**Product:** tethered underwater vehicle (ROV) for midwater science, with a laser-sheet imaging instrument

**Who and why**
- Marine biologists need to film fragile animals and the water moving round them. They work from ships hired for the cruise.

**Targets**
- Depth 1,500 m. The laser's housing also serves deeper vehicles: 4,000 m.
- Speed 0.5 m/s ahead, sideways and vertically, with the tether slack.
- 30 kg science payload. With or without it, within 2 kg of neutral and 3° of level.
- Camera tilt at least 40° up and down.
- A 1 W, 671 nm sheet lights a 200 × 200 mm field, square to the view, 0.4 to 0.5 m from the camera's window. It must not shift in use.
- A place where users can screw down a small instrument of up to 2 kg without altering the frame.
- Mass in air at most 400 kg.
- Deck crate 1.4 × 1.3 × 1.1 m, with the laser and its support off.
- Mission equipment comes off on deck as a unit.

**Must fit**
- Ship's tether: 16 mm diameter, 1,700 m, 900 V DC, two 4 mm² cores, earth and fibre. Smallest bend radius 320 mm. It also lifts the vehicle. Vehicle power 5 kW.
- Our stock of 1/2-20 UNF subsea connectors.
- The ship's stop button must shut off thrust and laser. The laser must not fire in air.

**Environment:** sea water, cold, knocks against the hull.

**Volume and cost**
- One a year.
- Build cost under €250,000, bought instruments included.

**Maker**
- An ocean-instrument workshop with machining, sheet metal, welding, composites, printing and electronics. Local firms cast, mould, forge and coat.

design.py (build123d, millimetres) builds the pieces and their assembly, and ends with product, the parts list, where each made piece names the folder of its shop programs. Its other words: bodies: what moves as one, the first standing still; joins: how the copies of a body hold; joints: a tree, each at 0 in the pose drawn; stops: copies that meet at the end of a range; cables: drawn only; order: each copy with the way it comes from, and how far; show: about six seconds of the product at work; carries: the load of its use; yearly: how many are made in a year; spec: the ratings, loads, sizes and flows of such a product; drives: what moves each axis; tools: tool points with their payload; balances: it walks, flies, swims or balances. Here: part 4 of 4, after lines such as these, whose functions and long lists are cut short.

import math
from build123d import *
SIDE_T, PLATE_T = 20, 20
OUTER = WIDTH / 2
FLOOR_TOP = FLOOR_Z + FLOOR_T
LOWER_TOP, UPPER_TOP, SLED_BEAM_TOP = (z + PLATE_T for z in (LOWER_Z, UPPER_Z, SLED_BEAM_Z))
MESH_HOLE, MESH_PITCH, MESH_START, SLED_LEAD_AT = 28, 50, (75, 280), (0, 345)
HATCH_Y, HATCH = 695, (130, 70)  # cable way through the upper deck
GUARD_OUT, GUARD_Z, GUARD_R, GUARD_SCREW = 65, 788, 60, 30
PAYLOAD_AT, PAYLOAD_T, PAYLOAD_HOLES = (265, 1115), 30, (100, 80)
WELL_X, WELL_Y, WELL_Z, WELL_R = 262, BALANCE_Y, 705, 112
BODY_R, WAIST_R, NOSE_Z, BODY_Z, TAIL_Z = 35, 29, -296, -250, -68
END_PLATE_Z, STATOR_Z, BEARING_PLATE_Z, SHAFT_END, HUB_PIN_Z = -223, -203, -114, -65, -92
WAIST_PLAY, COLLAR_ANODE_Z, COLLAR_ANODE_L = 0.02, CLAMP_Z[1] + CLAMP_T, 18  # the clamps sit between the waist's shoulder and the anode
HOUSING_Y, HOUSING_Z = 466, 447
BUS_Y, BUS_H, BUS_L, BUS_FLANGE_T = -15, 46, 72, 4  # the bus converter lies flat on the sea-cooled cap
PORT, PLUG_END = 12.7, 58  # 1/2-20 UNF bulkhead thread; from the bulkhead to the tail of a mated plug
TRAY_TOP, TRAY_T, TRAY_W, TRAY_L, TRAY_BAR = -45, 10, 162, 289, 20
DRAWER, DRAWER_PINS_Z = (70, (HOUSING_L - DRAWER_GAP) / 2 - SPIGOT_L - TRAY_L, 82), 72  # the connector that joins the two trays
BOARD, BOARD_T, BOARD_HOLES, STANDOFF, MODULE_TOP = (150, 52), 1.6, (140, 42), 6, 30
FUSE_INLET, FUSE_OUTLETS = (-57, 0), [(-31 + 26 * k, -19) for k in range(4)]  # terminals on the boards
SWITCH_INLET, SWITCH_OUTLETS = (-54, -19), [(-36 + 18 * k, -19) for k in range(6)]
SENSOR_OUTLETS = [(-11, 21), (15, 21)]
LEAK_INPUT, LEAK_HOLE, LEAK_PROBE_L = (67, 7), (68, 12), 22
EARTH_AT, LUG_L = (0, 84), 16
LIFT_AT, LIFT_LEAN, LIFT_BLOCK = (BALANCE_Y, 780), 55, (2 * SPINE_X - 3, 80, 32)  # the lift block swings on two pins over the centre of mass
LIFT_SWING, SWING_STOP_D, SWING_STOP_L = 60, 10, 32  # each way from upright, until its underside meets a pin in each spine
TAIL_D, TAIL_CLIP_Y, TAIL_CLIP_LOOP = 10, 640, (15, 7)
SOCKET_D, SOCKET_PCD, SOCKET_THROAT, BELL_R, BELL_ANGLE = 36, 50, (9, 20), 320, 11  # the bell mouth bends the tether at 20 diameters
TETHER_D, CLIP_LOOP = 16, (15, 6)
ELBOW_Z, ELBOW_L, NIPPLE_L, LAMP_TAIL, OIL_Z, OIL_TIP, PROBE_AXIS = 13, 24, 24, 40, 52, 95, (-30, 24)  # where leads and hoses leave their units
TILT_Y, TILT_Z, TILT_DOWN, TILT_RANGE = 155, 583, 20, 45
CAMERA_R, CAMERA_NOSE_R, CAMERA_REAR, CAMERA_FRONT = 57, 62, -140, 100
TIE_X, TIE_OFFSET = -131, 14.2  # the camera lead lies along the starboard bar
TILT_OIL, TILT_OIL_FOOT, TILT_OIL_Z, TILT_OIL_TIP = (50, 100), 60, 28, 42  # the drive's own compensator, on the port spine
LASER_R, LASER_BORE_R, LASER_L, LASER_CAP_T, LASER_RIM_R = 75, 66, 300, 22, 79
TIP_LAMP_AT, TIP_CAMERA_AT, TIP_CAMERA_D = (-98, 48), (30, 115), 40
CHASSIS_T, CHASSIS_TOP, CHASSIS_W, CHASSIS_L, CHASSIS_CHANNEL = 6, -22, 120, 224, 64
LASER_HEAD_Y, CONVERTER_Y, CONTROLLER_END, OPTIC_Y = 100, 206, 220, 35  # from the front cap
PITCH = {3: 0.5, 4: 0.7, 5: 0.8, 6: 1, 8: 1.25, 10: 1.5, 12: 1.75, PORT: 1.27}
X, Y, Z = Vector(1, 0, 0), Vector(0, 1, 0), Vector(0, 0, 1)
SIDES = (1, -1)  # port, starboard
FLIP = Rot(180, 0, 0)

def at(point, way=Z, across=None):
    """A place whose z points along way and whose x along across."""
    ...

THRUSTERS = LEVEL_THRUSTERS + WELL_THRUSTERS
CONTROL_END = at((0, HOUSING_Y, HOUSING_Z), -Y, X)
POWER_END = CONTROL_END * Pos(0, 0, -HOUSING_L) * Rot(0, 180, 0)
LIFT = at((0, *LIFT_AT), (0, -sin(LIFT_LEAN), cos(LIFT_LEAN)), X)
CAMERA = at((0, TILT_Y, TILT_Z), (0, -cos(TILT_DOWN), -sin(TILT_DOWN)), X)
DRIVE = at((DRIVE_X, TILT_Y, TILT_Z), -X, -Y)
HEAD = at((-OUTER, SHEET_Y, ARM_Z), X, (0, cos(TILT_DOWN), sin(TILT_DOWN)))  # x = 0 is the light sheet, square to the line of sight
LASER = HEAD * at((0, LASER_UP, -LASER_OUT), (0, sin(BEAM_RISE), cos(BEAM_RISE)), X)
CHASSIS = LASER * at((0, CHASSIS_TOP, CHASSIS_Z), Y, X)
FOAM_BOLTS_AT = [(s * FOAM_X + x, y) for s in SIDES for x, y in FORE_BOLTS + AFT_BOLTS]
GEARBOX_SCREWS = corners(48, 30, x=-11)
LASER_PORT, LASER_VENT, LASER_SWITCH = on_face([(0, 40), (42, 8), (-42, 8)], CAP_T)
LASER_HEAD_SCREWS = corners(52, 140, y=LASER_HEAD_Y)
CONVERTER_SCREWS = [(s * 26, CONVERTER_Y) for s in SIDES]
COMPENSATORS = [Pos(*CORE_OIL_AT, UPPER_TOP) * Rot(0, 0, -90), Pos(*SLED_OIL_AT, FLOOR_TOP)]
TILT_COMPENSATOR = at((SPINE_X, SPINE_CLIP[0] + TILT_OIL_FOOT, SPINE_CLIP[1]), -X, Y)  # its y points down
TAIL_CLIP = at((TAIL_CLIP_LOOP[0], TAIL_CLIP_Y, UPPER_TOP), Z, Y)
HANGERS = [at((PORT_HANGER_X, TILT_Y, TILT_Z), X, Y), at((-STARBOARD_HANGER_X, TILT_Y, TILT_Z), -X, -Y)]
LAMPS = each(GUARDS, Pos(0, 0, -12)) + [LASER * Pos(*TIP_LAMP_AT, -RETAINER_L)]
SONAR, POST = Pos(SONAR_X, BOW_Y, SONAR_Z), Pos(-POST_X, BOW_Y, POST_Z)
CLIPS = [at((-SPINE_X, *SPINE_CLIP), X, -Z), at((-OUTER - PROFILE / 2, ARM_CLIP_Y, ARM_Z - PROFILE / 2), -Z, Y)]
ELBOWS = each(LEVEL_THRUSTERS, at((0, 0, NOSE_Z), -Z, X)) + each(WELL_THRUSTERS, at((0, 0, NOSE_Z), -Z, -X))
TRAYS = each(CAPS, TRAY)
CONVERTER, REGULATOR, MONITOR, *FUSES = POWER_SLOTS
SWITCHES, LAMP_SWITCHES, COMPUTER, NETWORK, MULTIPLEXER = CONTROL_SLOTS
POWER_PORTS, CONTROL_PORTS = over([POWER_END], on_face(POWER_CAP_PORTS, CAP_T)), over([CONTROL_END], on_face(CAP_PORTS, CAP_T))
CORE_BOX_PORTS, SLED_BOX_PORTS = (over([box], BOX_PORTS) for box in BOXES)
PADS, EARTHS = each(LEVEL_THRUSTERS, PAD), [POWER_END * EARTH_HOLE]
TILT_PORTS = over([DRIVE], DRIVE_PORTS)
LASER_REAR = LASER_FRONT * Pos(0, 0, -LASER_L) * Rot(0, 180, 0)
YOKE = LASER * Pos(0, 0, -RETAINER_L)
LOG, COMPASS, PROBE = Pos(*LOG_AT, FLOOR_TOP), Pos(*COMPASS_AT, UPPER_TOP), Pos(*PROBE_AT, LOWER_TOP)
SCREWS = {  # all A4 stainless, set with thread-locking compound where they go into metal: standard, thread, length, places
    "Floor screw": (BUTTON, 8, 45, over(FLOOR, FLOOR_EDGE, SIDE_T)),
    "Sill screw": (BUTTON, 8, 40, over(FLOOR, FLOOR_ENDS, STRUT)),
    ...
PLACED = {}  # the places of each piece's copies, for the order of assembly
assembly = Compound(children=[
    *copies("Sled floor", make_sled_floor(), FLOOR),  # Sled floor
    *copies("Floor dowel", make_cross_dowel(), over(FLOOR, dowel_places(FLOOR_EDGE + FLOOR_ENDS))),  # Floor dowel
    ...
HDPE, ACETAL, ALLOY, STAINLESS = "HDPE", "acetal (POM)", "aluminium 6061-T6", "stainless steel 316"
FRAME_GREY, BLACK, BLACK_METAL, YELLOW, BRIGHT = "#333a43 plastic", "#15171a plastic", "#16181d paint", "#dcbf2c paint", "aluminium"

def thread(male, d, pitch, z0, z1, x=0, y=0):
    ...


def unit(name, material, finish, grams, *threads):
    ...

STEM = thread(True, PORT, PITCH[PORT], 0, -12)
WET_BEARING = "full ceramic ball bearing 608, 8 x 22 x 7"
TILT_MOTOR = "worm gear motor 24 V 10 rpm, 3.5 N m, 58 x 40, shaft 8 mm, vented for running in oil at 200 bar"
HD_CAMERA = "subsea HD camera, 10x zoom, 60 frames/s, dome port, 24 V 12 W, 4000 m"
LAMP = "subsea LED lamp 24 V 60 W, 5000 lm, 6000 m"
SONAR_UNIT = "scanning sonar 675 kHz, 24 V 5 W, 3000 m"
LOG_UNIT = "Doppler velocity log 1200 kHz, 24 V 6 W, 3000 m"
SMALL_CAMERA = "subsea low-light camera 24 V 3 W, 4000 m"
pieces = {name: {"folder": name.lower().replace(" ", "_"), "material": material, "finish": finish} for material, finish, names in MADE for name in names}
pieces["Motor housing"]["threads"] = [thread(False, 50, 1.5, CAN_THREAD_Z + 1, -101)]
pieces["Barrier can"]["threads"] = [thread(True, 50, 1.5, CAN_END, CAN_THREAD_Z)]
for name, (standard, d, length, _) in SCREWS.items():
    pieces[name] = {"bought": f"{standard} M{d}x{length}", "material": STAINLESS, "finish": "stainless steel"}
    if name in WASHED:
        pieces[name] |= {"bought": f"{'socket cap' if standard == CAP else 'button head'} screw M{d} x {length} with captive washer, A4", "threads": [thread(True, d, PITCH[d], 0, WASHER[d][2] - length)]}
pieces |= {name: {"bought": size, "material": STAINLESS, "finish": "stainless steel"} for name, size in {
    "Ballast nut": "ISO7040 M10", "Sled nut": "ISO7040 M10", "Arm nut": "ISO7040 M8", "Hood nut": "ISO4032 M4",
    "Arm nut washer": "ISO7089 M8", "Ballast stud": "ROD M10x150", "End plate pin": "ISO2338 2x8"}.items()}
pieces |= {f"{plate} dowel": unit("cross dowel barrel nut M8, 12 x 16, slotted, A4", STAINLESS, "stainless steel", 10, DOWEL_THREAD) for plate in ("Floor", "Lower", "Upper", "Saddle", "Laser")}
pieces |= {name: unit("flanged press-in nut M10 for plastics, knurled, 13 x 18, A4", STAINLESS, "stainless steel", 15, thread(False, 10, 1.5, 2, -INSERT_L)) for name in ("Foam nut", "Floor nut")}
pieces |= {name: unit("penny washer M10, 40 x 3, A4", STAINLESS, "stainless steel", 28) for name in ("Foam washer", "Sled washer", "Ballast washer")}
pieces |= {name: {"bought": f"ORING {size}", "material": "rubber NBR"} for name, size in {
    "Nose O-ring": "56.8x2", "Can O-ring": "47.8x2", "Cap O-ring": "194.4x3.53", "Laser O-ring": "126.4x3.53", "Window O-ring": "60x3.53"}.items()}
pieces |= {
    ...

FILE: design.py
    "Wet bearing inner": unit(WET_BEARING, "ceramic", "white plastic", 3), "Wet bearing outer": unit(WET_BEARING, "ceramic", "white plastic", 7),
    "Penetrator": unit("right-angle moulded cable penetrator 1/2-20 with face seal, 4 cores, 25 A", STAINLESS, "stainless steel", 55, STEM),
    "Bulkhead socket": unit("wet-mate bulkhead socket 1/2-20, keyed, with face seal, 1000 V 25 A", STAINLESS, "stainless steel", 45, STEM, thread(True, 16, 1.5, 22, 10)),
    "Cable plug": unit("wet-mate cable plug with locking sleeve, keyed, 1000 V 25 A", "acetal", "#8a1c1c plastic", 30, thread(False, 16, 1.5, 10, 22)),
    "Hose nipple": unit("hose nipple 1/2-20 with face seal, for 8 mm hose", STAINLESS, "stainless steel", 25, STEM),
    "Port plug": unit("blanking and drain plug 1/2-20 with face seal", STAINLESS, "stainless steel", 28, STEM),
    "Fill valve": unit("self-sealing quick-coupling nipple for oil, 1/2-20 with face seal", STAINLESS, "stainless steel", 38, STEM),
    "Bleed screw": unit("bleed screw M6 x 8 with face seal, A4", STAINLESS, "stainless steel", 6, thread(True, 6, PITCH[6], 0, -8)),
    "Relief valve": unit("pressure relief valve 1/2-20 with face seal and vacuum port, opens outward at 0.7 bar, 6000 m", "titanium", "titanium", 25, STEM),
    "Depth switch": unit("subsea pressure switch 1/2-20 with face seal, closes below 5 m, 6000 m", "titanium", "titanium", 40, STEM),
    "Lifting eye": unit("eye bolt DIN580 M12, 340 kg, A4", STAINLESS, "stainless steel", 163, thread(True, 12, 1.75, 0, -20.5)),
    "Swing stop": unit("heavy coiled spring pin ISO 8748 10 x 32, stainless", STAINLESS, "stainless steel", 14),
    "Tail clip": unit("P-clip for 10 mm cable, M6", "PA6", "grey plastic", 1.4),
    "Hub pin": unit("heavy coiled spring pin ISO 8748 4 x 24, stainless", STAINLESS, "stainless steel", 1.7),
    "Stop pin": unit("heavy coiled spring pin ISO 8748 6 x 32, stainless", STAINLESS, "stainless steel", 5),
    "Cable clip": unit("P-clip for 8 mm cable, M6", "PA6", "grey plastic", 1.2),
    "Collar anode": unit("zinc collar anode 58 x 70 x 18, tapped M5", "zinc", "zinc", 150,
                         {"male": False, "d": 5, "pitch": PITCH[5], "from": [BODY_R, 0, COLLAR_ANODE_L / 2], "to": [WAIST_R, 0, COLLAR_ANODE_L / 2]}),
    "Drawer connector": unit("hermaphroditic blind-mate drawer connector, floating, 8 contacts of 15 A", "PBT-GF30", BLACK, 50),
    "Potting": unit("epoxy potting resin", "epoxy", BLACK, 15),
    "Leak probe": unit("leak probe with sponge tip and two-core lead", "plastic", "white plastic", 3),
    "Grommet": unit("push-in rubber grommet for an 11 hole in 10 plate", "rubber NBR", "black rubber", 1),
    "Box O-ring": unit("O-ring 140 x 2, NBR 70, in a rectangular groove", "rubber NBR", "black rubber", 1.7),
    "Tilt O-ring": unit("O-ring 106 x 2, NBR 70, in a rectangular groove", "rubber NBR", "black rubber", 1.3),
    "Cradle pin": unit("coiled spring pin ISO 8750 6 x 40, stainless", STAINLESS, "stainless steel", 5),
    "Spindle pin": unit("heavy coiled spring pin ISO 8748 4 x 16, stainless", STAINLESS, "stainless steel", 1.1),
    "Clamp spacer": unit("spacer ring 6.4 x 12 x 5, A4", STAINLESS, "stainless steel", 3.2),
    "Earth lug": unit("ring terminal M4 for 2.5 mm2, tinned", "copper", "nickel", 1.2),
    "Earth lock washer": unit("serrated lock washer DIN 6798 A M4", STAINLESS, "stainless steel", 0.14),
    "Cable tie": unit("cable tie 4.8 x 120, cut off", "PA6", BLACK, 0.6),
    "Anode": unit("zinc anode 50 x 15", "zinc", "zinc", 205),
    "Bend restrictor": unit("moulded bend restrictor for 16 mm tether", "polyurethane rubber", "#d8d020 plastic", 75),
    "Bus converter": unit("regulated DC-DC converter module 650 to 950 V in, 48 V 150 A out, isolated, baseplate-cooled, with input fuse and thermal cut-out", "aluminium", "aluminium", 1300),
    "Regulator": unit("DC-DC regulator module 48 V to 2 x 24 V 12 A and 12 V 8 A, each output current-limited", "aluminium", "aluminium", 420),
    "Computer": unit("embedded control computer 12 V 8 W, isolated serial ports", "aluminium", BLACK_METAL, 250),
    "Network switch": unit("Ethernet switch module 12 V 3 W", "aluminium", BLACK_METAL, 160),
    "Fibre multiplexer": unit("single-mode fibre video and data multiplexer 12 V 8 W", "aluminium", "aluminium", 260),
    "Insulation monitor": unit("insulation monitor module for floating DC lines to 1000 V, RS-485, 24 V 2 W", "plastic", "grey plastic", 200),
    "Compensator": unit("spring-loaded oil compensator 0.4 l, 0.5 bar, with level mark and bleed screw", "acetal", "#8e1b1b plastic", 1400),
    "Tilt compensator": unit("spring-loaded oil compensator 0.06 l, 0.5 bar, with level mark and bleed screw", "acetal", BLACK, 290),
    "Camera": unit(HD_CAMERA, "titanium", BLACK_METAL, 4300), "Camera ring": unit(HD_CAMERA, "titanium", "#8a6428 paint", 110), "Camera dome": unit(HD_CAMERA, "glass", "clear", 75),
    **{name: unit("flanged plain bush 16 x 18 x 17, flange 24, plastic", "acetal", "dark grey plastic", 1.6) for name in ("Bush", "Lift bush")},
    "Shaft seal": unit("rotary shaft seal 10 x 22 x 7, type A, nbr, with stainless spring", "rubber", "black rubber", 4.6),
    "Angle sensor": unit("potted absolute magnetic angle encoder, 12 bit, 5 V", "epoxy", BLACK, 20),
    "Tilt gearbox": unit(TILT_MOTOR, "zinc alloy", "zinc alloy", 230, *[thread(False, 4, 0.7, 0, -6, x, y) for x, y in GEARBOX_SCREWS]),
    "Tilt motor": unit(TILT_MOTOR, "nickel steel", "nickel", 160), "Tilt output shaft": unit(TILT_MOTOR, "steel", "steel", 18.7),
    "Lamp": unit(LAMP, "aluminium", BLACK_METAL, 700), "Lamp lens": unit(LAMP, "glass", "#e8f0e8 plastic", 20),
    "Sonar": unit(SONAR_UNIT, "aluminium", BLACK_METAL, 1250), "Sonar head": unit(SONAR_UNIT, "polyurethane", "#8a3438 plastic", 100), "Sonar dome": unit(SONAR_UNIT, "polyurethane", "#5b6270 plastic", 150),
    "Strobe": unit("battery recovery strobe, M8 stud, 2000 m", "aluminium", "#d5d2dc plastic", 60, thread(True, 8, 1.25, 0, -14)),
    "Velocity log": unit(LOG_UNIT, "aluminium", "#232c30 paint", 4200), "Log cap": unit(LOG_UNIT, "aluminium", "#c9ccd4 paint", 200),
    "Compass": unit("three-axis compass in a housing, 24 V 0.3 W, 2000 m", "acetal", BLACK, 300),
    "Water probe": unit("conductivity, temperature and depth probe with two lined clamps, 24 V 1 W", "titanium", "stainless steel", 600),
    "Ballast": unit("lead trim weight 160 x 75 x 25", "lead", "#232c30 paint", 3340),
    "Window": unit("sapphire window 80 x 20, coated", "sapphire", "clear", 400),
    "Laser head": unit("diode-pumped solid-state laser head 671 nm, 1 W continuous", "aluminium", "#7c8294 paint", 650),
    "Line optic": unit("Powell line lens, 90 degree fan, 18 mm", "glass", "clear", 3),
    "Laser controller": unit("laser controller 12 V 25 W with thermal cut-out, interlock and RS-232", "aluminium", "#7c8294 paint", 550,
                             *[thread(False, 4, 0.7, -CHASSIS_T, -CHASSIS_T - 11, x, y) for x, y in LASER_HEAD_SCREWS + CONVERTER_SCREWS]),
    "Laser converter": unit("DC-DC converter module 24 V to 12 V 50 W", "aluminium", "aluminium", 70),
    "Tip camera": unit(SMALL_CAMERA, "titanium", "#566270 paint", 280), "Tip camera lens": unit(SMALL_CAMERA, "glass", "clear", 4),
}


# ---- Bodies, joins and order of assembly
def numbers(name, which=None):
    return range(1, len(PLACED.get(name, ())) + 1) if which is None else [which] if isinstance(which, int) else which


def named(name, which=None):
    return [f"{name}-{k}" for k in numbers(name, which)]


def share(k, count):
    """The numbers of the k-th set of count copies."""
    return range((k - 1) * count + 1, k * count + 1)


def heading(place, way=Z):
    return [round(v, 6) for v in (place * Pos(way)).position - place.position]


def put(name, which=None, way=Z, travel=40):
    """Steps that bring these copies in from way, in their own coordinates; those that come from one side go together."""
    sides = {}
    for k in numbers(name, which) if name in PLACED else ():
        sides.setdefault(tuple(heading(PLACED[name][k - 1], way)), []).append(f"{name}-{k}")
    travel = SCREWS[name][2] + 2 if name in SCREWS else travel
    return [{"put": names, "from": side, "travel": travel} for side, names in sides.items()]


def bring(names, place=Pos(), way=Z, travel=60):
    return [{"put": [names] if isinstance(names, str) else names, "from": heading(place, way), "travel": travel}]


def aside(name, first, *steps):
    return [{"group": name, "steps": [{"put": [first] if isinstance(first, str) else first}, *sum(steps, [])]}]


def by_window(name, which):
    """These copies come in by the sled's side windows, and go up under its beams."""
    return [{"put": [f"{name}-{k}"], "path": [[0, 0, -80], [math.copysign(130, PLACED[name][k - 1].position.X), 0, 0]]} for k in which if name in PLACED]


def propeller(k):
    return f"{'Right' if k % 2 else 'Left'} propeller-{(k + 1) // 2}"


def thruster_steps(k):
    frame, (fore, aft) = THRUSTERS[k - 1], share(k, 2)
    pylon = f"@pylon {k}" if k <= 4 else f"Well pylon-{k - 4}"

    def bearing(kind, n, way):
        return bring([f"{kind} bearing inner-{n}", f"{kind} bearing outer-{n}"], frame, way)

    return (aside(f"rotor {k}", f"Motor shaft-{k}", put("Rotor", k, -Z, 105), bearing("Motor", fore, -Z), bearing("Motor", aft, Z), put("Bearing plate", k), put("Coupling hub", k),
                  put("Hub pin", k), put("Inner magnet", k))
            + aside(f"nose {k}", f"Thruster nose-{k}", put("Nose O-ring", fore), put("Nose O-ring", aft), put("Penetrator", k))
            + aside(f"can {k}", f"Barrier can-{k}", put("Can O-ring", aft, -Z), put("Can O-ring", fore, -Z))
            + aside(f"propeller {k}", propeller(k), bearing("Wet", fore, -Z), put("Bearing spacer", k), bearing("Wet", aft, Z), put("Outer magnet", k, -Z))
            + aside(f"thruster {k}", f"Motor housing-{k}", put("Thruster clamp", fore, Z, 110), put("Thruster clamp", aft, Z, 80), put("Collar anode", k, Z, 70), put("Anode set screw", k),
                    put("Stator", k, -Z, 140), put("End plate pin", k, -Z, 50), put("Motor end plate", k, -Z, 45), put("Motor driver", k, -Z), put("Driver screw", share(k, 2)),
                    bring(f"@nose {k}", frame, -Z), put("Nose set screw", share(k, 3)), bring(f"@rotor {k}", frame, Z, 160), bring(f"@can {k}", frame, Z, 110),
                    put("Nozzle", k, Z, 90), put("Nozzle screw", share(k, 4)), bring(f"@propeller {k}", frame, Z, 90),
                    put("Axle washer", k), put("Axle screw", k), put("Clamp spacer", (fore, aft), X), bring(pylon, frame, X, 120), put("Thruster clamp screw", share(k, 4))))


def chassis_steps(k, cap, sockets, on_cap, on_tray, modules):
    """A cap with its tray, boards and modules."""
    return aside(f"chassis {k}", cap, put("Cap O-ring", share(k, 2), -Z), put("Bulkhead socket", sockets), put("Anode", k), put("Anode screw", k), put("Tray bar", k, Y),
                 put("Tray bar screw", share(k, 2)), put("Tray", k, Y), put("Tray screw", share(k, 2)), *on_cap, put("Standoff", share(k, 8)), *[put(name) for name in on_tray],
                 put("Board screw", share(k, 8)), put("Module screw", modules), put("Drawer connector", k, Y), put("Drawer screw", share(k, 2)))


def box_steps(k, sockets, *fittings):
    return aside(f"box {k}", f"Junction box-{k}", put("Bulkhead socket", sockets), put("Cable plug", sockets), put("Hose nipple", k), put("Fill valve", k), *fittings,
                 put("Box O-ring", k), put("Box lid", k), put("Box lid screw", share(k, 8)), put("Bleed screw", k))


SIX = range(1, 7)
THRUSTER_NAMES = [f"{side} {place}" for place in ("bow", "stern", "vertical") for side in ("port", "starboard")]

bodies = {"frame": [], "camera": [copy for name in (
    "Camera", "Camera ring", "Camera dome", "Hood", "Hood nut", "Hood set screw", "Cradle half", "Cradle screw", "Cradle pin", "Accessory bracket", "Bracket screw", "Port bar", "Starboard bar",
    "Bar clamp", "Cable tie", "Sensor magnet", "Tilt spindle", "Spindle pin", "Spindle set screw", "Tilt output shaft") for copy in named(name)] + ["Pinch screw-3", "Stop pin-1"],
    "lift block": [copy for name in ("Lift block", "Lift pin", "Lift set screw", "Lifting eye", "Tether socket", "Tether socket screw", "Potting", "Bend restrictor") for copy in named(name)]}
joints = [{"name": "camera tilt", "type": "hinge", "on": "frame", "moves": "camera", "at": [0, TILT_Y, TILT_Z], "axis": [-1, 0, 0], "range": [TILT_DOWN - TILT_RANGE, TILT_DOWN + TILT_RANGE]},
          {"name": "tether swing", "type": "hinge", "on": "frame", "moves": "lift block", "at": [0, *LIFT_AT], "axis": [-1, 0, 0], "range": [LIFT_LEAN - LIFT_SWING, LIFT_LEAN + LIFT_SWING],
           "holds_by": "load"}]  # it follows the tether
stops = [{"joint": "tether swing", "at": LIFT_LEAN + s * LIFT_SWING, "between": ["Lift block-1", "Swing stop-1"]} for s in SIDES]
drives = [{"joint": "camera tilt", "by": ["Tilt gearbox-1", "Tilt output shaft-1"], "rated": 3.5, "peak": 7, "speed": 20, "brake": True}]  # it has no brake: its worm locks itself
# Spring pins, bushes and shaft seals are sold oversize, and are drawn as they sit once pressed in
joins = [["Potting-1", "Tether socket-1", "glue"], ["Bend restrictor-1", "Tether socket-1", "glue"], ["Sensor magnet-1", "Starboard bar-1", "glue"], ["Line optic-1", "Laser head-1", "glue"],
         ["Spindle pin-1", "Port bar-1", "press"], ["Bar clamp-1", "Starboard bar-1", "clamp"], ["Cable tie-1", "Starboard bar-1", "clamp"], ["Stop pin-1", "Port bar-1", "press"],
         ["Leak probe-1", "Tray bar-2", "glue"], *[[nut, "Sled floor-1", "press"] for nut in named("Floor nut")],
         *[[f"Foam nut-{k}", "Upper deck-1" if k <= len(FOAM_BOLTS_AT) else "Lower deck-1", "press"] for k in numbers("Foam nut")]]
for k in (1, 2):
    joins += [[f"Lift bush-{k}", f"Spine-{k}", "press"], [f"Swing stop-{k}", f"Spine-{k}", "press"], [f"Stop pin-{k + 1}", "Hanger-1", "press"],
              [f"Cradle pin-{k}", f"Cradle half-{k}", "press"], [f"Bush-{k}", f"Hanger-{k}", "press"], [f"Shaft seal-{k}", "Tilt lid-1", "press"], [f"Cradle half-{k}", "Camera-1", "clamp"],
              [f"Sonar collar-{k}", "Sonar-1", "clamp"], [f"Laser strap-{k}", "Laser tube-1", "clamp"], [f"Housing strap-{k}", "Housing tube-1", "clamp"]]
for k, name, frame in zip(SIX, THRUSTER_NAMES, THRUSTERS):
    both, screw = share(k, 2), f"{name} propeller"
    # The motor drives the propeller directly. The coupling's two rotors turn as one body; the barrier can stands between them, and they slip at twice the peak torque
    bodies[screw] = [propeller(k), *named("Wet bearing outer", both), *named("Motor bearing inner", both),
                     *[f"{part}-{k}" for part in ("Outer magnet", "Inner magnet", "Coupling hub", "Hub pin", "Motor shaft", "Rotor")]]
    joints.append({"name": screw, "type": "hinge", "on": "frame", "moves": screw, "at": list(frame.position), "axis": heading(frame)})
    drives.append({"joint": screw, "by": [f"Stator-{k}", f"Rotor-{k}"], "rated": 2.5, "peak": 4, "speed": 12000})
    joins += [[f"Stator-{k}", f"Motor housing-{k}", "glue"], [f"End plate pin-{k}", f"Motor housing-{k}", "glue"], [f"Rotor-{k}", f"Motor shaft-{k}", "glue"],
              [f"Hub pin-{k}", f"Coupling hub-{k}", "press"], [f"Inner magnet-{k}", f"Coupling hub-{k}", "glue"], [f"Outer magnet-{k}", propeller(k), "glue"],
              [f"Outer magnet-{k}", f"Inner magnet-{k}", "magnet"]]
    for n in both:
        joins += [[f"Motor bearing inner-{n}", f"Motor shaft-{k}", "press"], [f"Wet bearing outer-{n}", propeller(k), "glue"], [f"Thruster clamp-{n}", f"Motor housing-{k}", "clamp"]]
    joins.append([f"Motor bearing outer-{both[1]}", f"Bearing plate-{k}", "glue"])

order = sum([
    *[aside(f"pylon {k}", f"Level pylon-{k}", put("Pylon pad", k), put("Pylon screw", share(k, 2))) for k in (1, 2, 3, 4)],
    *[thruster_steps(k) for k in SIX],
    chassis_steps(1, "Power cap-1", range(1, 8), [put("Relief valve", 1), put("Earth lug"), put("Earth lock washer"), put("Earth screw"), put("Bus converter", way=-Z), put("Converter screw")],
                  ["Regulator", "Insulation monitor", "Fuse board"], range(1, 9)),
    chassis_steps(2, "Connector cap-1", range(8, 18), [put("Leak probe"), put("Grommet")], ["Switch board", "Computer", "Network switch", "Fibre multiplexer"], range(9, 21)),
    aside("housing", "Housing tube-1", bring("@chassis 2", CONTROL_END, Z, 330), bring("@chassis 1", POWER_END, Z, 330), put("Cap screw"), put("Cable plug", range(1, 18))),
    box_steps(1, range(18, 21), put("Port plug")), box_steps(2, range(21, 26)),
    aside("tilt case", "Tilt case-1", put("Tilt O-ring")),
    aside("tilt drive", ["Tilt gearbox-1", "Tilt motor-1", "Tilt output shaft-1"], put("Tilt spindle", way=-Z), put("Spindle set screw"), put("Tilt lid", travel=65), put("Sealing washer"),
          put("Gearbox screw"), put("Shaft seal", 1, -Z), put("Shaft seal", 2), bring("@tilt case", DRIVE, -Z), put("Tilt case screw"), put("Bulkhead socket", 26),
          put("Hose nipple", 3), put("Fill valve", 3), put("Bleed screw", 3), put("Cable plug", 26), put("Anode", 7), put("Anode screw", 7)),
    aside("hanger 1", "Hanger-1", put("Bush", 1), put("Stop pin", (2, 3))), aside("hanger 2", "Hanger-2", put("Bush", 2)),
    aside("hood", "Hood-1", put("Hood nut", travel=30)),
    aside("tilt unit", ["Camera-1", "Camera ring-1", "Camera dome-1"], put("Cradle half", way=X, travel=70), put("Cradle screw"), put("Accessory bracket"), put("Bracket screw"),
          bring("@hood", CAMERA), put("Hood set screw"), put("Port bar"), put("Starboard bar"), put("Cradle pin", travel=45), put("Cable tie", way=-Z, travel=260), put("Bar clamp", way=-Z, travel=60), put("Pinch screw", 3),
          put("Stop pin", 1, -Z), put("Sensor magnet"), bring("@hanger 1", way=X), bring("@hanger 2", way=-X), put("Angle sensor"), put("Sensor screw"), bring("@tilt drive", way=X), put("Spindle pin")),
    aside("lift point", "Lift block-1", put("Lifting eye"), put("Tether socket", way=-Z, travel=110), put("Tether socket screw"), [{"put": ["Potting-1"], "in_place": "poured"}], put("Bend restrictor")),
    aside("spine 1", "Spine-1", put("Lift bush", 1), put("Swing stop", 1), put("Anode", 5), put("Anode screw", 5), put("Tilt compensator"), put("Compensator screw")),
    aside("spine 2", "Spine-2", put("Lift bush", 2), put("Swing stop", 2), put("Anode", 6), put("Anode screw", 6), put("Cable clip", 1), put("Spine clip screw")),
    aside("upper deck", "Upper deck-1", put("Foam nut", range(1, 9)), bring("@spine 1"), bring("@spine 2"), put("Spine screw"), put("Well beam", way=-Z), put("Beam bolt", (5, 6)),
          *[bring(f"@thruster {k}", way=-Z, travel=200) for k in (5, 6)], put("Well screw"), put("Cross beam", way=-Y), put("Beam bolt", range(1, 5)),
          bring("@box 1", travel=220), put("Box screw"), put("Compensator", 1, travel=220), put("Compass", travel=220), put("Foot screw", (1, 2, 5, 6)),
          put("Tail clip"), put("Tail clip screw"), bring("@lift point", travel=180), put("Lift pin", travel=55), put("Lift set screw"),
          *[bring(f"@thruster {k}", way=-Z) for k in (1, 2, 3, 4)], put("Pad screw"), bring("@tilt unit", way=-Z, travel=160), put("Hanger screw")),
    *[aside(f"saddle {k}", f"Housing saddle-{k}", put("Saddle dowel", share(k, 4))) for k in (1, 2)],
    aside("lower deck", "Lower deck-1", put("Foam nut", range(9, 13)), bring("@saddle 1"), bring("@saddle 2"), put("Saddle screw"), put("Pillar"), put("Pillar foot screw"),
          put("Stern gusset", way=Y), put("Gusset foot screw"), put("Sled foam"), put("Foam washer", range(9, 13)), put("Sled foam bolt"),
          bring("@housing", travel=280), put("Housing strap", way=Y, travel=140), put("Strap bolt"), put("Water probe"), put("Foot screw", (7, 8))),
    aside("sonar", ["Sonar-1", "Sonar head-1", "Sonar dome-1"], put("Sonar collar", way=-Z, travel=140), put("Pinch screw", (1, 2))),
    aside("post", "Post-1", put("Post clamp", way=-Z, travel=300), put("Post bolt"), put("Post tab", way=-X), put("Post tab screw"), put("Strobe")),
    aside("laser head", "Laser head-1", put("Line optic")),
    aside("laser front", "Window cap-1", put("Laser O-ring", (1, 2), -Z), put("Laser chassis", way=Y), put("Chassis screw"), put("Laser controller", way=-Z), bring("@laser head", CHASSIS, Y, 300),
          put("Laser converter"), put("Laser head screw"), put("Window O-ring"), put("Window"), put("Window pad"), put("Retainer"), put("Retainer screw")),
    aside("laser rear", "Laser rear cap-1", put("Laser O-ring", (3, 4), -Z), put("Bulkhead socket", 27), put("Relief valve", 2), put("Depth switch"), put("Cable plug", 27)),
    *[aside(f"laser saddle {k}", f"Laser saddle-{k}", put("Laser dowel", share(k, 4))) for k in (1, 2)],
    aside("laser", "Laser tube-1", bring("@laser front", LASER, Z, LASER_L), put("Laser yoke"), put("Yoke screw"), bring("@laser rear", LASER, -Z), put("Laser cap screw"),
          *[bring(f"@laser saddle {k}", LASER, -Y, 90) for k in (1, 2)], put("Laser strap", way=Y, travel=90), put("Laser strap screw"), put("Tip plate"), put("Tip screw", range(3, 7)),
          bring(["Lamp-3", "Lamp lens-3"], LASER, Z, 70), bring(["Tip camera-1", "Tip camera lens-1"], LASER, Z, 110), put("Yoke set screw")),
    # the sled
    [{"put": ["Sled floor-1"]}], put("Floor dowel"), put("Floor nut"), bring(["Velocity log-1", "Log cap-1"]), put("Log screw"), bring("@box 2"), put("Sled box screw"),
    put("Compensator", 2), put("Foot screw", (3, 4)), put("Ballast stud"), *[put("Ballast", k, travel=130) for k in numbers("Ballast")], put("Ballast washer"), put("Ballast nut"),
    put("Payload plate"), put("Payload screw"), put("Floor pad"), put("Floor pad screw"),
    put("Sill", way=Y), put("Sill screw"), put("Sled strut"), put("Strut screw"), put("Lintel"), put("Lintel screw"),
    put("Sled beam"), put("Lintel tie screw"), put("Anode", (3, 4)), put("Anode screw", (3, 4)),
    put("Sled side"), put("Starboard sled side", way=-Z), put("Floor screw"), put("Sled beam screw"), put("Sled spacer"),
    put("Arm", way=-X), put("Cable clip", 2), put("Arm clip screw"), put("Arm bolt", range(1, 5)), put("Arm nut washer", travel=17), put("Arm nut", travel=16),
    # the core
    bring("@lower deck"), put("Sled washer", range(1, 5), travel=20), put("Sled bolt"), by_window("Sled washer", range(5, 9)), by_window("Sled nut", range(1, 5)),
    put("Lower dowel"), bring("@upper deck", travel=500), put("Pillar screw"), put("Upper dowel"), put("Core side"), put("Starboard core side", way=-Z),
    put("Beam end screw"), put("Deck screw"), put("Gusset side screw"), put("Lamp guard", way=X), put("Guard screw"),
    bring("@sonar", way=-X), bring("@post", way=X), put("Collar screw"), put("Post foot", way=-Z), put("Post foot screw"),
    *[put(name, travel=220) for name in ("Fore foam", "Aft foam", "Starboard fore foam", "Starboard aft foam")], put("Foam washer", range(1, 9)), put("Foam bolt"), put("Top cover"), put("Cover screw"),
    bring("Rail-1", way=-Y), put("Rail screw"), *[bring([f"Lamp-{k}", f"Lamp lens-{k}"], way=-Y, travel=80) for k in (1, 2)], put("Lamp set screw"),
    put("Head block"), put("Arm bolt", (5, 6)), bring("@laser", HEAD, -X, 220), put("Tip screw", (1, 2)),
], [])


# ---- Harness
def out_of(place, tail=PLUG_END, straight=35):
    """Where a lead leaves a plug, and the end of its first straight."""
    return [(place * Pos(0, 0, z)).position for z in (tail, tail + straight)]


def into(place, tail=PLUG_END, straight=35):
    return out_of(place, tail, straight)[::-1]


def local(frame, *points):
    return [(frame * Pos(*point)).position for point in points]


def lead(d, colour, *route, sweep=70, rides=("frame", 0)):
    """A cable along the corners of route, each rounded as widely as its straights and sweep allow; so many of its first points may ride on another body."""
    points = [Vector(p) for p in route]
    legs = [b - a for a, b in zip(points, points[1:])]
    room = [leg.length * (0.95 if k in (0, len(legs) - 1) else 0.48) for k, leg in enumerate(legs)]
    ways = [leg.normalized() for leg in legs]
    through = [(points[0], ways[0])]
    for k, corner in enumerate(points[1:-1]):
        back = min(room[k], room[k + 1], sweep)
        through += [(corner - ways[k] * back, ways[k]), (corner + ways[k + 1] * back, ways[k + 1])]
    through.append((points[-1], ways[-1]))
    return {"d": d, "finish": colour, "through": [[rides[0] if k < rides[1] else "frame", list(p), list(way)] for k, (p, way) in enumerate(through)]}


def along_floor(port, straight):
    """From the sled's box, forward along the starboard side."""
    tail, turn = out_of(port, straight=straight)
    return [tail, turn, (turn.X, 380, turn.Z)]


def from_astern(port, lane):
    """Along the lower deck at x = lane, under the stern nozzle, and up into a plug of the power cap."""
    turn, tail = into(port)
    spread = 2 * abs(turn.X)
    return [(lane, 860 + spread, DECK_RUN), (turn.X, 980 + spread, DECK_RUN), (turn.X, turn.Y, DECK_RUN), turn, tail]


def pair(d, frame, apart, *route):
    """A red and a black core side by side, along a route given in that frame."""
    return [lead(d, colour, *local(frame * Pos(apart * s * 0.7 * d), *route), sweep=3.3 * d) for s, colour in zip(SIDES, (RED_LEAD, BLACK_LEAD))]


def wire(port, slot, terminal, top, d=3):
    """Inside the housing: two cores from a socket's stem, over the modules and down on a terminal."""
    (stem, inside), end = out_of(port * FLIP, 12, 46), (slot * Pos(*terminal, top)).position
    level = max(stem.Z, HOUSING_Z + 20)
    rise = [(inside.X, inside.Y, level)] * (level > stem.Z + 1)
    return pair(d, Pos(), X, stem, inside, *rise, (end.X, end.Y, level), end)


def jumper(a, a_at, b, b_at, d=3):
    start, end = (a * Pos(*a_at)).position, (b * Pos(*b_at)).position
    return pair(d, Pos(), X, start, (start.X, start.Y, HOUSING_Z + 35), (end.X, end.Y, HOUSING_Z + 35), end)


def feed(tray, x, slot, terminal, d=3):
    """Two cores from the drawer connector to a terminal on its tray."""
    end = (tray.inverse() * slot * Pos(*terminal)).position
    return pair(d, tray, X, (x, TRAY_L, DRAWER_PINS_Z), (end.X, end.Y, DRAWER_PINS_Z), end)


def splice(a, b, d=3):
    """Inside a junction box: two cores from one socket to another."""
    return pair(d, Pos(), Z, *out_of(a * FLIP, 12, 40), *into(b * FLIP, 12, 40))


def to_controller(x):
    """Round the rear end of the laser's chassis, into the controller under it."""
    return [(x, CHASSIS_L + 18, -CHASSIS_T - 14), (x, CONTROLLER_END, -CHASSIS_T - 14)]


YELLOW_LEAD, BLACK_LEAD, GREEN_LEAD, RED_LEAD, BLUE_LEAD, GREY_LEAD, ORANGE_LEAD = (f"{c} plastic" for c in ("#cdb23a", "#15171a", "#4f9a5c", "#a5242a", "#1f5fb0", "#77828a", "#b9772a"))
EARTH_LEAD = "green and yellow plastic"
ELBOW_ENDS = [out_of(elbow * at((0, 0, ELBOW_Z), -X), ELBOW_L, 45) for elbow in ELBOWS]
BOARD_TOP = STANDOFF + BOARD_T
ARM_RUN, DECK_RUN = -OUTER + 5, LOWER_TOP + 8
BUS_TOP = BUS_Y + BUS_H / 2 - TRAY_TOP
IN_CLIPS = [local(clip, (-20, *CLIP_LOOP), (20, *CLIP_LOOP)) for clip in CLIPS]

# Supply rails
#   900 V DC, 5.3 A (6.2 A at 5 kW), floating: ship's supply and its 16 A breaker -> tether (1,700 m, 2 x 4 mm2, 15 ohm: 807 V arrive at 5 kW) -> core junction box -> power cap,
#       port 2 -> bus converter and insulation monitor, which measures both poles against the earth stud. The ship's stop button, the monitor's alarm and loss of data
#       each open the tether's contactor, which takes every drive and the laser off. Inside the housing its cores are sleeved.
#   Earth: the tether's third core -> the stud in the power cap.
#   48 V, 150 A, regulated (85 A running, 93 A at most: the computer caps the six drives' total at 84 A): bus converter -> two fuse boards (16 mm2 on bolted lugs, four 25 A fuses each) -> the other six
#       ports -> yellow leads (2 x 2.5 mm2 and an RS-485 pair) -> the driver in each thruster's nose (13 A, limited to 21 A) -> three phase leads -> stator.
#       The fourth fuse of the first board feeds the regulator; that of the second is spare.
#   24 V, twice 12 A, current-limited: regulator -> drawer connector -> the two switch boards, whose outlets each have a MOSFET and a 6.3 A fuse.
#       Board 1: both cameras | sonar and log | laser alone; tilt motor (H-bridge, 0.6 A, limited to 1.2 A), its encoder (5 V, made on the board) and the leak probe.
#       Board 2: port lamp | starboard lamp | tip lamp (2.5 A each); compass | water probe, on the two sensor outlets, each with its own MOSFET and a 0.25 A fuse.
#       The other plugs are spare. The boards' lamps are for the bench.
#       The sled's lead has a pair of its own for each of laser, tip lamp, tip camera and log. The laser's outlet needs the key switch on the ship's console,
#       and the depth switch in its rear cap closes the controller's interlock only under water.
#   12 V, 8 A, current-limited: regulator -> drawer connector -> computer, network switch, fibre multiplexer. This rail stays inside the housing.
#   Data: fibre from the core junction box to the multiplexer; RS-485 from the computer to both switch boards, the monitor and the six drivers; isolated RS-232 to the laser's controller and the sensors.
# Oil: three separate circuits (900 V box, sled box, tilt case), each with its compensator, a fill valve, and a bleed screw at its highest point.
cables = [
    lead(TETHER_D, "#d8d020 plastic", *local(LIFT, (0, 0, SOCKET_THROAT[1]), (0, 0, 300)), (0, 300, 1070), (0, 370, 1200), (270, 370, 1320), (365, 370, 1410), (395, 370, 1470),
         sweep=110, rides=("lift block", 2)),
    # the tether's tail lies in a free loop between the lift block and a clip on the deck: the swing only shifts the loop, and the plug takes no pull
    lead(TAIL_D, YELLOW_LEAD, *local(LIFT, (0, 0, SOCKET_THROAT[1]), (0, 0, -75)), (-35, 650, 672), (-84, 610, 652), (-84, 525, 647), (0, 525, 647),
         *local(TAIL_CLIP, (30, *TAIL_CLIP_LOOP)), *into(CORE_BOX_PORTS[1], straight=25), sweep=45, rides=("lift block", 2)),
    lead(10, BLACK_LEAD, *out_of(CORE_BOX_PORTS[2], straight=55), (62, HATCH_Y, 570), (62, 1050, 570), (0, 1140, 578), (0, into(POWER_PORTS[1])[0].Y, 578), *into(POWER_PORTS[1]), sweep=45),
    lead(8, ORANGE_LEAD, *out_of(CORE_BOX_PORTS[0], straight=55), (-62, 697, 571), (-62, 540, 571), (45, 430, 571), (45, into(CONTROL_PORTS[2])[0].Y, 571), *into(CONTROL_PORTS[2]), sweep=35),
    # thrusters
    lead(11, YELLOW_LEAD, *ELBOW_ENDS[0], (200, 270, 355), (330, 350, 340), (278, 520, DECK_RUN), *from_astern(POWER_PORTS[3], 278)),
    lead(11, YELLOW_LEAD, *ELBOW_ENDS[1], (-40, 290, 330), (-30, 430, DECK_RUN), (-278, 440, DECK_RUN), *from_astern(POWER_PORTS[6], -278)),
    *[lead(11, YELLOW_LEAD, *ELBOW_ENDS[k], (s * 380, 790, 350), (s * 250, 800, 340), *from_astern(POWER_PORTS[n], s * 250)) for s, k, n in ((1, 2, 4), (-1, 3, 5))],
    *[lead(11, YELLOW_LEAD, *ELBOW_ENDS[k], (s * 264, WELL_Y, 355), (s * 264, 750, DECK_RUN), *from_astern(POWER_PORTS[n], s * 264)) for s, k, n in ((1, 4, 0), (-1, 5, 2))],
    *[lead(3.5, RED_LEAD, *local(frame * Rot(0, 0, a), (11, 0, END_PLATE_Z - 14), (19, 0, END_PLATE_Z - 7), (19, 0, STATOR_Z - 5)), sweep=6) for frame in THRUSTERS for a in (-25, 0, 25)],
    # a turn of slack lets the nose's cores be plugged into the driver before the nose goes in
    *[lead(3.5, colour, *local(frame * Rot(0, 0, a), (2.5, 0, NOSE_Z + 12), (2.5, 0, -270), (14, 12, -264), (-12, 14, -261), (-12, -10, -258), (-12, -10, END_PLATE_Z - 22)), sweep=12)
      for frame in THRUSTERS for a, colour in ((90, RED_LEAD), (270, BLACK_LEAD))],
    # lamps
    *[lead(8, GREY_LEAD, *out_of(lamp * FLIP, LAMP_TAIL, 60), (s * 456, 400, GUARD_Z + 20), (s * 456, 400, 570), (s * 456, 190, 560), (s * 440, 112, 560), (s * 385, 115, 505), (s * 300, 215, 520),
           (s * 110, 260, 530), *into(port, straight=60)) for s, lamp, port in ((1, LAMPS[0], CONTROL_PORTS[6]), (-1, LAMPS[1], CONTROL_PORTS[3]))],
    # camera, tilt and sensors
    lead(8, GREEN_LEAD, *out_of(CAMERA * FLIP, 40 - CAMERA_REAR, 27), *local(CAMERA, (-70, 0, -207), (-70, 0, -45), (TIE_X + 19, 0, -TIE_OFFSET), (TIE_X - 19, 0, -TIE_OFFSET)),  # it leaves the camera at the tilt axis
         (-205, 190, 555), (-125, 185, 400), (-23, 290, 372), (-23, 355, 395), *into(CONTROL_PORTS[4], straight=29), rides=("camera", 8)),
    lead(8, BLACK_LEAD, *out_of(TILT_PORTS[1], straight=75), (350, 445, 595), (110, 445, 595), (23, 355, 590), *into(CONTROL_PORTS[5], straight=29), sweep=40),
    lead(5, BLACK_LEAD, *out_of(HANGERS[1], PLATE_T + 14, 20), (-414, 425, 600), (-130, 425, 600), (-110, 367, 507), *into(CONTROL_PORTS[0], straight=17), sweep=40),
    lead(7, GREY_LEAD, *out_of(SONAR * FLIP, 35, 130), (260, 190, 530), (70, 190, 520), (45, 260, 427), into(CONTROL_PORTS[9])[1], sweep=40),
    lead(8, RED_LEAD, *out_of(PROBE * at((0, *PROBE_AXIS), -X), 85, 30), (-235, 310, 385), (-110, 330, 427), *into(CONTROL_PORTS[7], straight=45)),
    lead(6, GREEN_LEAD, *out_of(COMPASS, 45, 154), IN_CLIPS[0][0] + Z * 7, IN_CLIPS[0][1], (-84, 315, 660), (-84, 315, 600), (-84, 410, 556), (0, 410, 556), (0, 364, 556),
         *into(CONTROL_PORTS[1], straight=20), sweep=22),
    # oil hoses
    lead(8, "clear", *out_of(CORE_BOX_PORTS[4], NIPPLE_L, 16), *into(COMPENSATORS[0] * at((0, 0, OIL_Z), X), OIL_TIP, 16)),
    lead(8, "clear", *out_of(TILT_COMPENSATOR * at((0, 0, TILT_OIL_Z), Y), TILT_OIL_TIP, 174), (130, 415, 596), *into(TILT_PORTS[0], NIPPLE_L, 120), sweep=30),
    lead(8, "clear", *out_of(SLED_BOX_PORTS[5], NIPPLE_L, 56), (-45, 470, 90), *into(COMPENSATORS[1] * at((0, 0, OIL_Z), X), OIL_TIP, 35), sweep=40),
    # sled and arm
    lead(12, ORANGE_LEAD, *out_of(CONTROL_PORTS[8], straight=39), (*SLED_LEAD_AT, 230), (0, 1000, 230), (25, 1050, 150), *into(SLED_BOX_PORTS[3], straight=92), sweep=45),
    lead(8, BLACK_LEAD, *out_of(SLED_BOX_PORTS[4], straight=57), *into(LOG * at((0, 0, 90), Y), 37, 70)),
    lead(8, BLUE_LEAD, *along_floor(SLED_BOX_PORTS[2], 30), (-320, 200, 70), (-335, 100, 95), (ARM_RUN, 50, 150), (ARM_RUN, -30, 194), (ARM_RUN, -165, 194), (ARM_RUN, -215, 155),
         *local(LASER, (85, -85, -190), (95, -5, -425), (60, 40, -472)), *into(LASER_REAR * LASER_PORT, straight=40)),
    lead(7, GREY_LEAD, *along_floor(SLED_BOX_PORTS[1], 45), (-340, 200, 64), (-350, 100, 62), (-450, 60, 70), (-450, 0, 174), IN_CLIPS[1][0] - Y * 25, (-470, -310, 125),
         *local(LASER, (-40, -150, -200), (-125, -150, -200), (-125, 40, -200)), *into(LAMPS[2] * FLIP, LAMP_TAIL, 40)),
    lead(6, BLACK_LEAD, *along_floor(SLED_BOX_PORTS[0], 60), (-355, 200, 64), (-362, 110, 64), (-470, 70, 80), (-475, 10, 175), (-475, -170, 175), (-520, -215, 190),
         *local(LASER, (110, 20, -125), (70, 115, -150)), *into(YOKE * Pos(*TIP_CAMERA_AT, PLATE_T / 2) * FLIP, 85, 40)),
    # inside the laser
    *pair(2, CHASSIS, X, *out_of(CHASSIS.inverse() * LASER_REAR * LASER_PORT * FLIP, 12, 84), (0, CONVERTER_Y, 18)),
    *pair(1, CHASSIS, X, *out_of(CHASSIS.inverse() * LASER_REAR * LASER_PORT * FLIP, 12, 48), *to_controller(-6)),  # RS-232
    *pair(1, CHASSIS, X, *out_of(CHASSIS.inverse() * LASER_REAR * LASER_SWITCH * FLIP, 12, 48), *to_controller(22)),  # interlock
    *pair(2, CHASSIS, X, (10, CHASSIS_L, 11), (10, CHASSIS_L + 18, 11), *to_controller(10)),
    *pair(2, CHASSIS, (X - Y + Z).normalized(), (-21, 150, 22), (-44, 150, 22), (-44, CHASSIS_L + 18, 22), *to_controller(-20)),
    # inside the tilt drive
    *pair(1.5, DRIVE, Z, (DRIVE.inverse() * TILT_PORTS[1] * Pos(0, 0, -12)).position, (-92, -12, -18)),
    # leak probe
    lead(2, BLACK_LEAD, *local(SWITCHES, (*LEAK_INPUT, BOARD_TOP), (*LEAK_INPUT, 42)), *local(TRAYS[1], (*LEAK_HOLE, 42), (*LEAK_HOLE, -22), (60, 36, -24), (0, 36, -40), (0, 16, -40)), sweep=10),
    # inside the junction boxes
    *splice(CORE_BOX_PORTS[1], CORE_BOX_PORTS[2]), *splice(CORE_BOX_PORTS[1], CORE_BOX_PORTS[0], 1),
    *[core for n in (0, 1, 2, 4) for core in splice(SLED_BOX_PORTS[3], SLED_BOX_PORTS[n], 2)],
    # earth
    lead(3, EARTH_LEAD, *out_of(CORE_BOX_PORTS[1] * FLIP, 12, 55), *into(CORE_BOX_PORTS[2] * FLIP, 12, 55), sweep=12),
    lead(3, EARTH_LEAD, *out_of(POWER_PORTS[1] * FLIP, 12, 55), *into(EARTHS[0] * at((0, 0, 2.4), X), LUG_L, 15), sweep=12),
    lead(2, EARTH_LEAD, *local(MONITOR, (-30, 0, MODULE_TOP), (-30, 0, 115)), *into(EARTHS[0] * at((0, 0, 2.4), X), LUG_L, 15), sweep=12),
]
cables += sum([
    # on the power tray
    wire(POWER_PORTS[1], CONVERTER, (0, 0), BUS_TOP), wire(POWER_PORTS[1], MONITOR, (0, 0), MODULE_TOP, 2),
    *[jumper(CONVERTER, (x, 10, BUS_TOP), board, (*FUSE_INLET, BOARD_TOP), 7) for x, board in zip((-50, -28), FUSES)],
    *[wire(POWER_PORTS[n], board, outlet, BOARD_TOP) for ports, board in zip(((3, 0, 4), (5, 2, 6)), FUSES) for n, outlet in zip(ports, FUSE_OUTLETS)],
    jumper(FUSES[0], (*FUSE_OUTLETS[3], BOARD_TOP), REGULATOR, (50, 0, MODULE_TOP)), jumper(REGULATOR, (35, 0, MODULE_TOP), MONITOR, (35, 0, MODULE_TOP), 1.5),
    *[feed(TRAYS[0], x, REGULATOR, (x, 0, MODULE_TOP)) for x in (-24, -8, 8)],
    feed(TRAYS[0], 24, MONITOR, (20, 10, MODULE_TOP), 1), *[wire(POWER_PORTS[n], MONITOR, (20, 10), MODULE_TOP, 1) for n in (0, 2, 3, 4, 5, 6)],  # RS-485
    # on the control tray
    feed(TRAYS[1], 24, SWITCHES, (*SWITCH_INLET, BOARD_TOP)), feed(TRAYS[1], 8, LAMP_SWITCHES, (*SWITCH_INLET, BOARD_TOP)),
    feed(TRAYS[1], -8, MULTIPLEXER, (-8, -15, MODULE_TOP)), feed(TRAYS[1], -24, COMPUTER, (-24, 10, MODULE_TOP), 1),
    wire(CONTROL_PORTS[2], MULTIPLEXER, (45, 0), MODULE_TOP, 1),
    *[wire(CONTROL_PORTS[n], MULTIPLEXER, (x, 0), MODULE_TOP, 1.5) for n, x in ((4, -25), (8, 0))],
    *[wire(CONTROL_PORTS[n], COMPUTER, (x, 0), MODULE_TOP, 1.5) for n, x in ((7, -45), (8, -15), (1, 0), (9, 35))],
    *[wire(CONTROL_PORTS[n], SWITCHES, SWITCH_OUTLETS[k], BOARD_TOP, 2) for n, k in ((4, 0), (8, 0), (9, 1), (8, 1), (8, 2), (5, 3), (0, 4))],
    *[wire(CONTROL_PORTS[n], LAMP_SWITCHES, outlet, BOARD_TOP, 2) for n, outlet in zip((6, 3, 8), SWITCH_OUTLETS)],
    *[wire(CONTROL_PORTS[n], LAMP_SWITCHES, outlet, BOARD_TOP, 1.5) for n, outlet in zip((7, 1), SENSOR_OUTLETS)],
    *[jumper(COMPUTER, (55, 0, MODULE_TOP), board, (*SWITCH_OUTLETS[5], BOARD_TOP), 1) for board in (SWITCHES, LAMP_SWITCHES)],
    *[jumper(a, (20, 10, MODULE_TOP), b, (20, -10, MODULE_TOP)) for a, b in ((COMPUTER, NETWORK), (NETWORK, MULTIPLEXER))],
], [])


def turns(*counts):
    return {f"{name} propeller": 360 * count for name, count in zip(THRUSTER_NAMES, counts)}


product = {
    "name": "Tethered science ROV with laser-sheet arm",
    "yearly": 1,
    "pieces": pieces, "bodies": bodies, "joins": joins, "joints": joints, "stops": stops, "drives": drives, "cables": cables, "order": order,
    "balances": True,  # it swims: surge, sway, heave and yaw come from the six propellers, and are not joints
    "tools": [{"on": "Payload plate-1", "at": [*PAYLOAD_AT, FLOOR_TOP + PAYLOAD_T], "payload_kg": 30}],
    "carries": [{"on": ["Payload plate-1"], "newtons": 300}],
    "show": [{"move": {**turns(0, 0, 0, 0, -3, 3), "tether swing": 30}, "seconds": 1.2, "steady": True},
             {"light": True, "seconds": 0.4},
             {"move": {**turns(-3, 3, -3, 3, -3, 3), "camera tilt": 60, "tether swing": 60}, "seconds": 1.6},
             {"move": {**turns(-5, 1, -5, 1, -3, 3), "camera tilt": -20}, "seconds": 1.6},
             {"move": {**turns(-6, 2, -6, 2, -4, 4), "camera tilt": 0, "tether swing": 0}, "seconds": 1.4}],
    "spec": {"grams": 360000, "volts": 900, "watts": 5000, "ip": 68},
}
